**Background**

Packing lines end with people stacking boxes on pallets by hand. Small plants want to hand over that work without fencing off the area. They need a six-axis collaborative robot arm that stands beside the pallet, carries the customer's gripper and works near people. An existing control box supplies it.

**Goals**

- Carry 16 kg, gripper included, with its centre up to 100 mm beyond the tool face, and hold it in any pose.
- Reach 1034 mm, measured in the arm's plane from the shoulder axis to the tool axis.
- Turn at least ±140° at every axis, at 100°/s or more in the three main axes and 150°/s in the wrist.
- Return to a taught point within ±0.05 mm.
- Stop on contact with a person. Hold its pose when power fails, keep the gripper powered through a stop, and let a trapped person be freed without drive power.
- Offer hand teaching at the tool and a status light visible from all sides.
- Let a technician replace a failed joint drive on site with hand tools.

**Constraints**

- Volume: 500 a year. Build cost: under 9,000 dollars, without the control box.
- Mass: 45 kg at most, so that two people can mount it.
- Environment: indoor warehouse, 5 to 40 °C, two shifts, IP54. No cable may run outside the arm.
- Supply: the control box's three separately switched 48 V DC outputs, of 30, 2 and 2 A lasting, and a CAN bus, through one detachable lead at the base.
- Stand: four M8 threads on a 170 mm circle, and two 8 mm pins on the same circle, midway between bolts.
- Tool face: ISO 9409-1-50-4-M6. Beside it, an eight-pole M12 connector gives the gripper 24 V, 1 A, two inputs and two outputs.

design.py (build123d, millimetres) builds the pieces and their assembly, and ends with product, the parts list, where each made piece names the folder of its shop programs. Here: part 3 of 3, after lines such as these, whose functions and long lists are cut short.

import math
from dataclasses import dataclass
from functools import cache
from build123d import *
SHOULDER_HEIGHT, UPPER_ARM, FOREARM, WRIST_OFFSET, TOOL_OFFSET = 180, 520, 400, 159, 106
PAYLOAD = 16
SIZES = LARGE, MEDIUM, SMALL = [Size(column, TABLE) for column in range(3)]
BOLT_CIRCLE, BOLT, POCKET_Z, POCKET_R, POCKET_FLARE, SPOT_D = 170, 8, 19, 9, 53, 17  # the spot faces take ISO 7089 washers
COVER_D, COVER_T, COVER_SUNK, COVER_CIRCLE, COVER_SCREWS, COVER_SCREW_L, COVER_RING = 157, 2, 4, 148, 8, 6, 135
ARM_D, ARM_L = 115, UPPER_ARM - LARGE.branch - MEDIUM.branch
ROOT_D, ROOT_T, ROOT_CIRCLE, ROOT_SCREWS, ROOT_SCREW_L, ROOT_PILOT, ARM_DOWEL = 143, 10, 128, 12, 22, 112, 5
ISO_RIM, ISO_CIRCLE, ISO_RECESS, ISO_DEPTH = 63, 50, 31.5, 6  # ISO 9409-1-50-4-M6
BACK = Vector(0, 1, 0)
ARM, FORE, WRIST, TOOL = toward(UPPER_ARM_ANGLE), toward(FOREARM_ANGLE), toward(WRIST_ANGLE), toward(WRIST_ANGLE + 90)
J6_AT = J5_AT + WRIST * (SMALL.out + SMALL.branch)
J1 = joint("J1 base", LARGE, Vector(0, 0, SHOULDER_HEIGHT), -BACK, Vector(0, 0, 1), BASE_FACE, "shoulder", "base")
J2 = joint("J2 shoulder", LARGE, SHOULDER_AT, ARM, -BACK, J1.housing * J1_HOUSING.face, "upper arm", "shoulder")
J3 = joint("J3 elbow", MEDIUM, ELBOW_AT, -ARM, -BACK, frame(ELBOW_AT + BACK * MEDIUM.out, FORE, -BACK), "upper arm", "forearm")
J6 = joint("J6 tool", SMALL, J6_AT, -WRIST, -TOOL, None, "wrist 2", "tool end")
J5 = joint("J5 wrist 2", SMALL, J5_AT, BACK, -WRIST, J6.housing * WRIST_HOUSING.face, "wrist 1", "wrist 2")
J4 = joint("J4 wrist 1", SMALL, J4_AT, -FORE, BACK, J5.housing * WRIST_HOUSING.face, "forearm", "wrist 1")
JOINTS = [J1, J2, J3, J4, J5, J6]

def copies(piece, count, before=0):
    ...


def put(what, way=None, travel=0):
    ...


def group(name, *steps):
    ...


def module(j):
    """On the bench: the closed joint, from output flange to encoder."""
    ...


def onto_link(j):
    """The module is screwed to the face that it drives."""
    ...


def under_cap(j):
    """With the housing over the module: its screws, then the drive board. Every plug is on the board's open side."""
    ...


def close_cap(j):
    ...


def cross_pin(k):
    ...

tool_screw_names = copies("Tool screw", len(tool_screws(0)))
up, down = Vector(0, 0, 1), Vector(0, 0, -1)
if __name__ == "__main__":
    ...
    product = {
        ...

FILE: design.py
        # Each length of harness is threaded as its module is fitted, and is plugged in under the open cap; cables have no steps
        # The two arms are bonded in fixtures that hold their joints' axes parallel. The root screws go in before the tube stands in the driver's way.
        "order": [
            put(["Base-1"]), put(["Supply socket-1"], BACK, 30), *[step for j in JOINTS for step in module(j)],
            *onto_link(J1), put(["J1 housing-1"], up, LARGE.end), *under_cap(J1),
            group("upper arm", put(["J2 housing-1"]), put(["Tube dowel-1"], ARM, 20), put(["Root flange-1"], ARM, 20), put(copies("Root screw", ROOT_SCREWS), ARM, 60),
                  put(["Upper tube-1"], ARM, 50), cross_pin(0), put(["Collar-1"], ARM, ARM_L + 10), put(["Elbow housing-1"], ARM, 50), cross_pin(1)),
            *onto_link(J2), put(["@upper arm"], -BACK, LARGE.end), *under_cap(J2),
            group("forearm", put(["Forearm bend-1"]), put(["Forearm tube-1"], FORE, 50), cross_pin(2), put(["J4 housing-1"], FORE, 50), cross_pin(3), *onto_link(J3)),
            put(["@forearm"], BACK, MEDIUM.end), *under_cap(J3),
            group("wrist 1", put(["Wrist housing-1"]), *onto_link(J4)), put(["@wrist 1"], -BACK, SMALL.end), *under_cap(J4),
            group("wrist 2", put(["Wrist housing-2"]), *onto_link(J5)), put(["@wrist 2"], WRIST, SMALL.end), *under_cap(J5),
            group("tool adapter", put(["Tool adapter-1"]), put(["Tool dowel-1"], TOOL, 15), *onto_link(J6)), put(["@tool adapter"], TOOL, SMALL.end), *under_cap(J6),
            group("tool board", put(["Tool board-1"]), put(["Tool board plug-1"], -TOOL, 15), put(copies("Signal plug", 2), TOOL, 15)),
            put(copies("Board washer", 4), TOOL, 15), put(["@tool board"], TOOL, 20), put(copies("Tool board screw", 4), TOOL, 20), put(["Light ring-1"], TOOL, 25),
            group("tool flange", put(["Tool flange-1"]), put(["Teach button-1"], -BACK, 25), put(["Tool socket-1"], BACK, 25)),
            put(["@tool flange"], TOOL, 30), put(tool_screw_names, TOOL, 50),
            *[step for j in JOINTS for step in close_cap(j)], put(["Cover O-ring-1"], down, 15), put(["Base cover-1"], down, 15), put(copies("Cover screw", COVER_SCREWS), down, 15)],
        "show": [{"move": dict(zip([j.name for j in JOINTS], pose)), "seconds": seconds} for pose, seconds in [
            ((-35, 75, -25, 0, 0, 0), 1.0), ((-35, 88, -15, -23, 0, 0), 0.6), ((-35, 62, -38, 26, 0, 0), 0.7), ((145, 62, -38, 26, 0, 90), 2.3),
            ((145, 92, -32, -10, 0, 90), 0.7), ((90, 50, -45, 10, 70, 0), 0.9), ((0, 0, 0, 0, 0, 0), 1.2)]],
        "stands": False,
        "mounted": ["Base-1"],  # by four M8 bolts and two pins, which belong to the stand
        "spec": {"grams": 40000, "volts": 48, "watts": 500, "ip": 54, "mates": [["Base-1", f"PCD {BOLT_CIRCLE}"], ["Tool flange-1", f"PCD {ISO_CIRCLE}"]],
                 "loads": [{"on": "Tool flange-1", "newtons": round(9.81 * PAYLOAD), "way": list(down), "at": list(J6_AT + TOOL * TOOL_OFFSET)}]},
    }
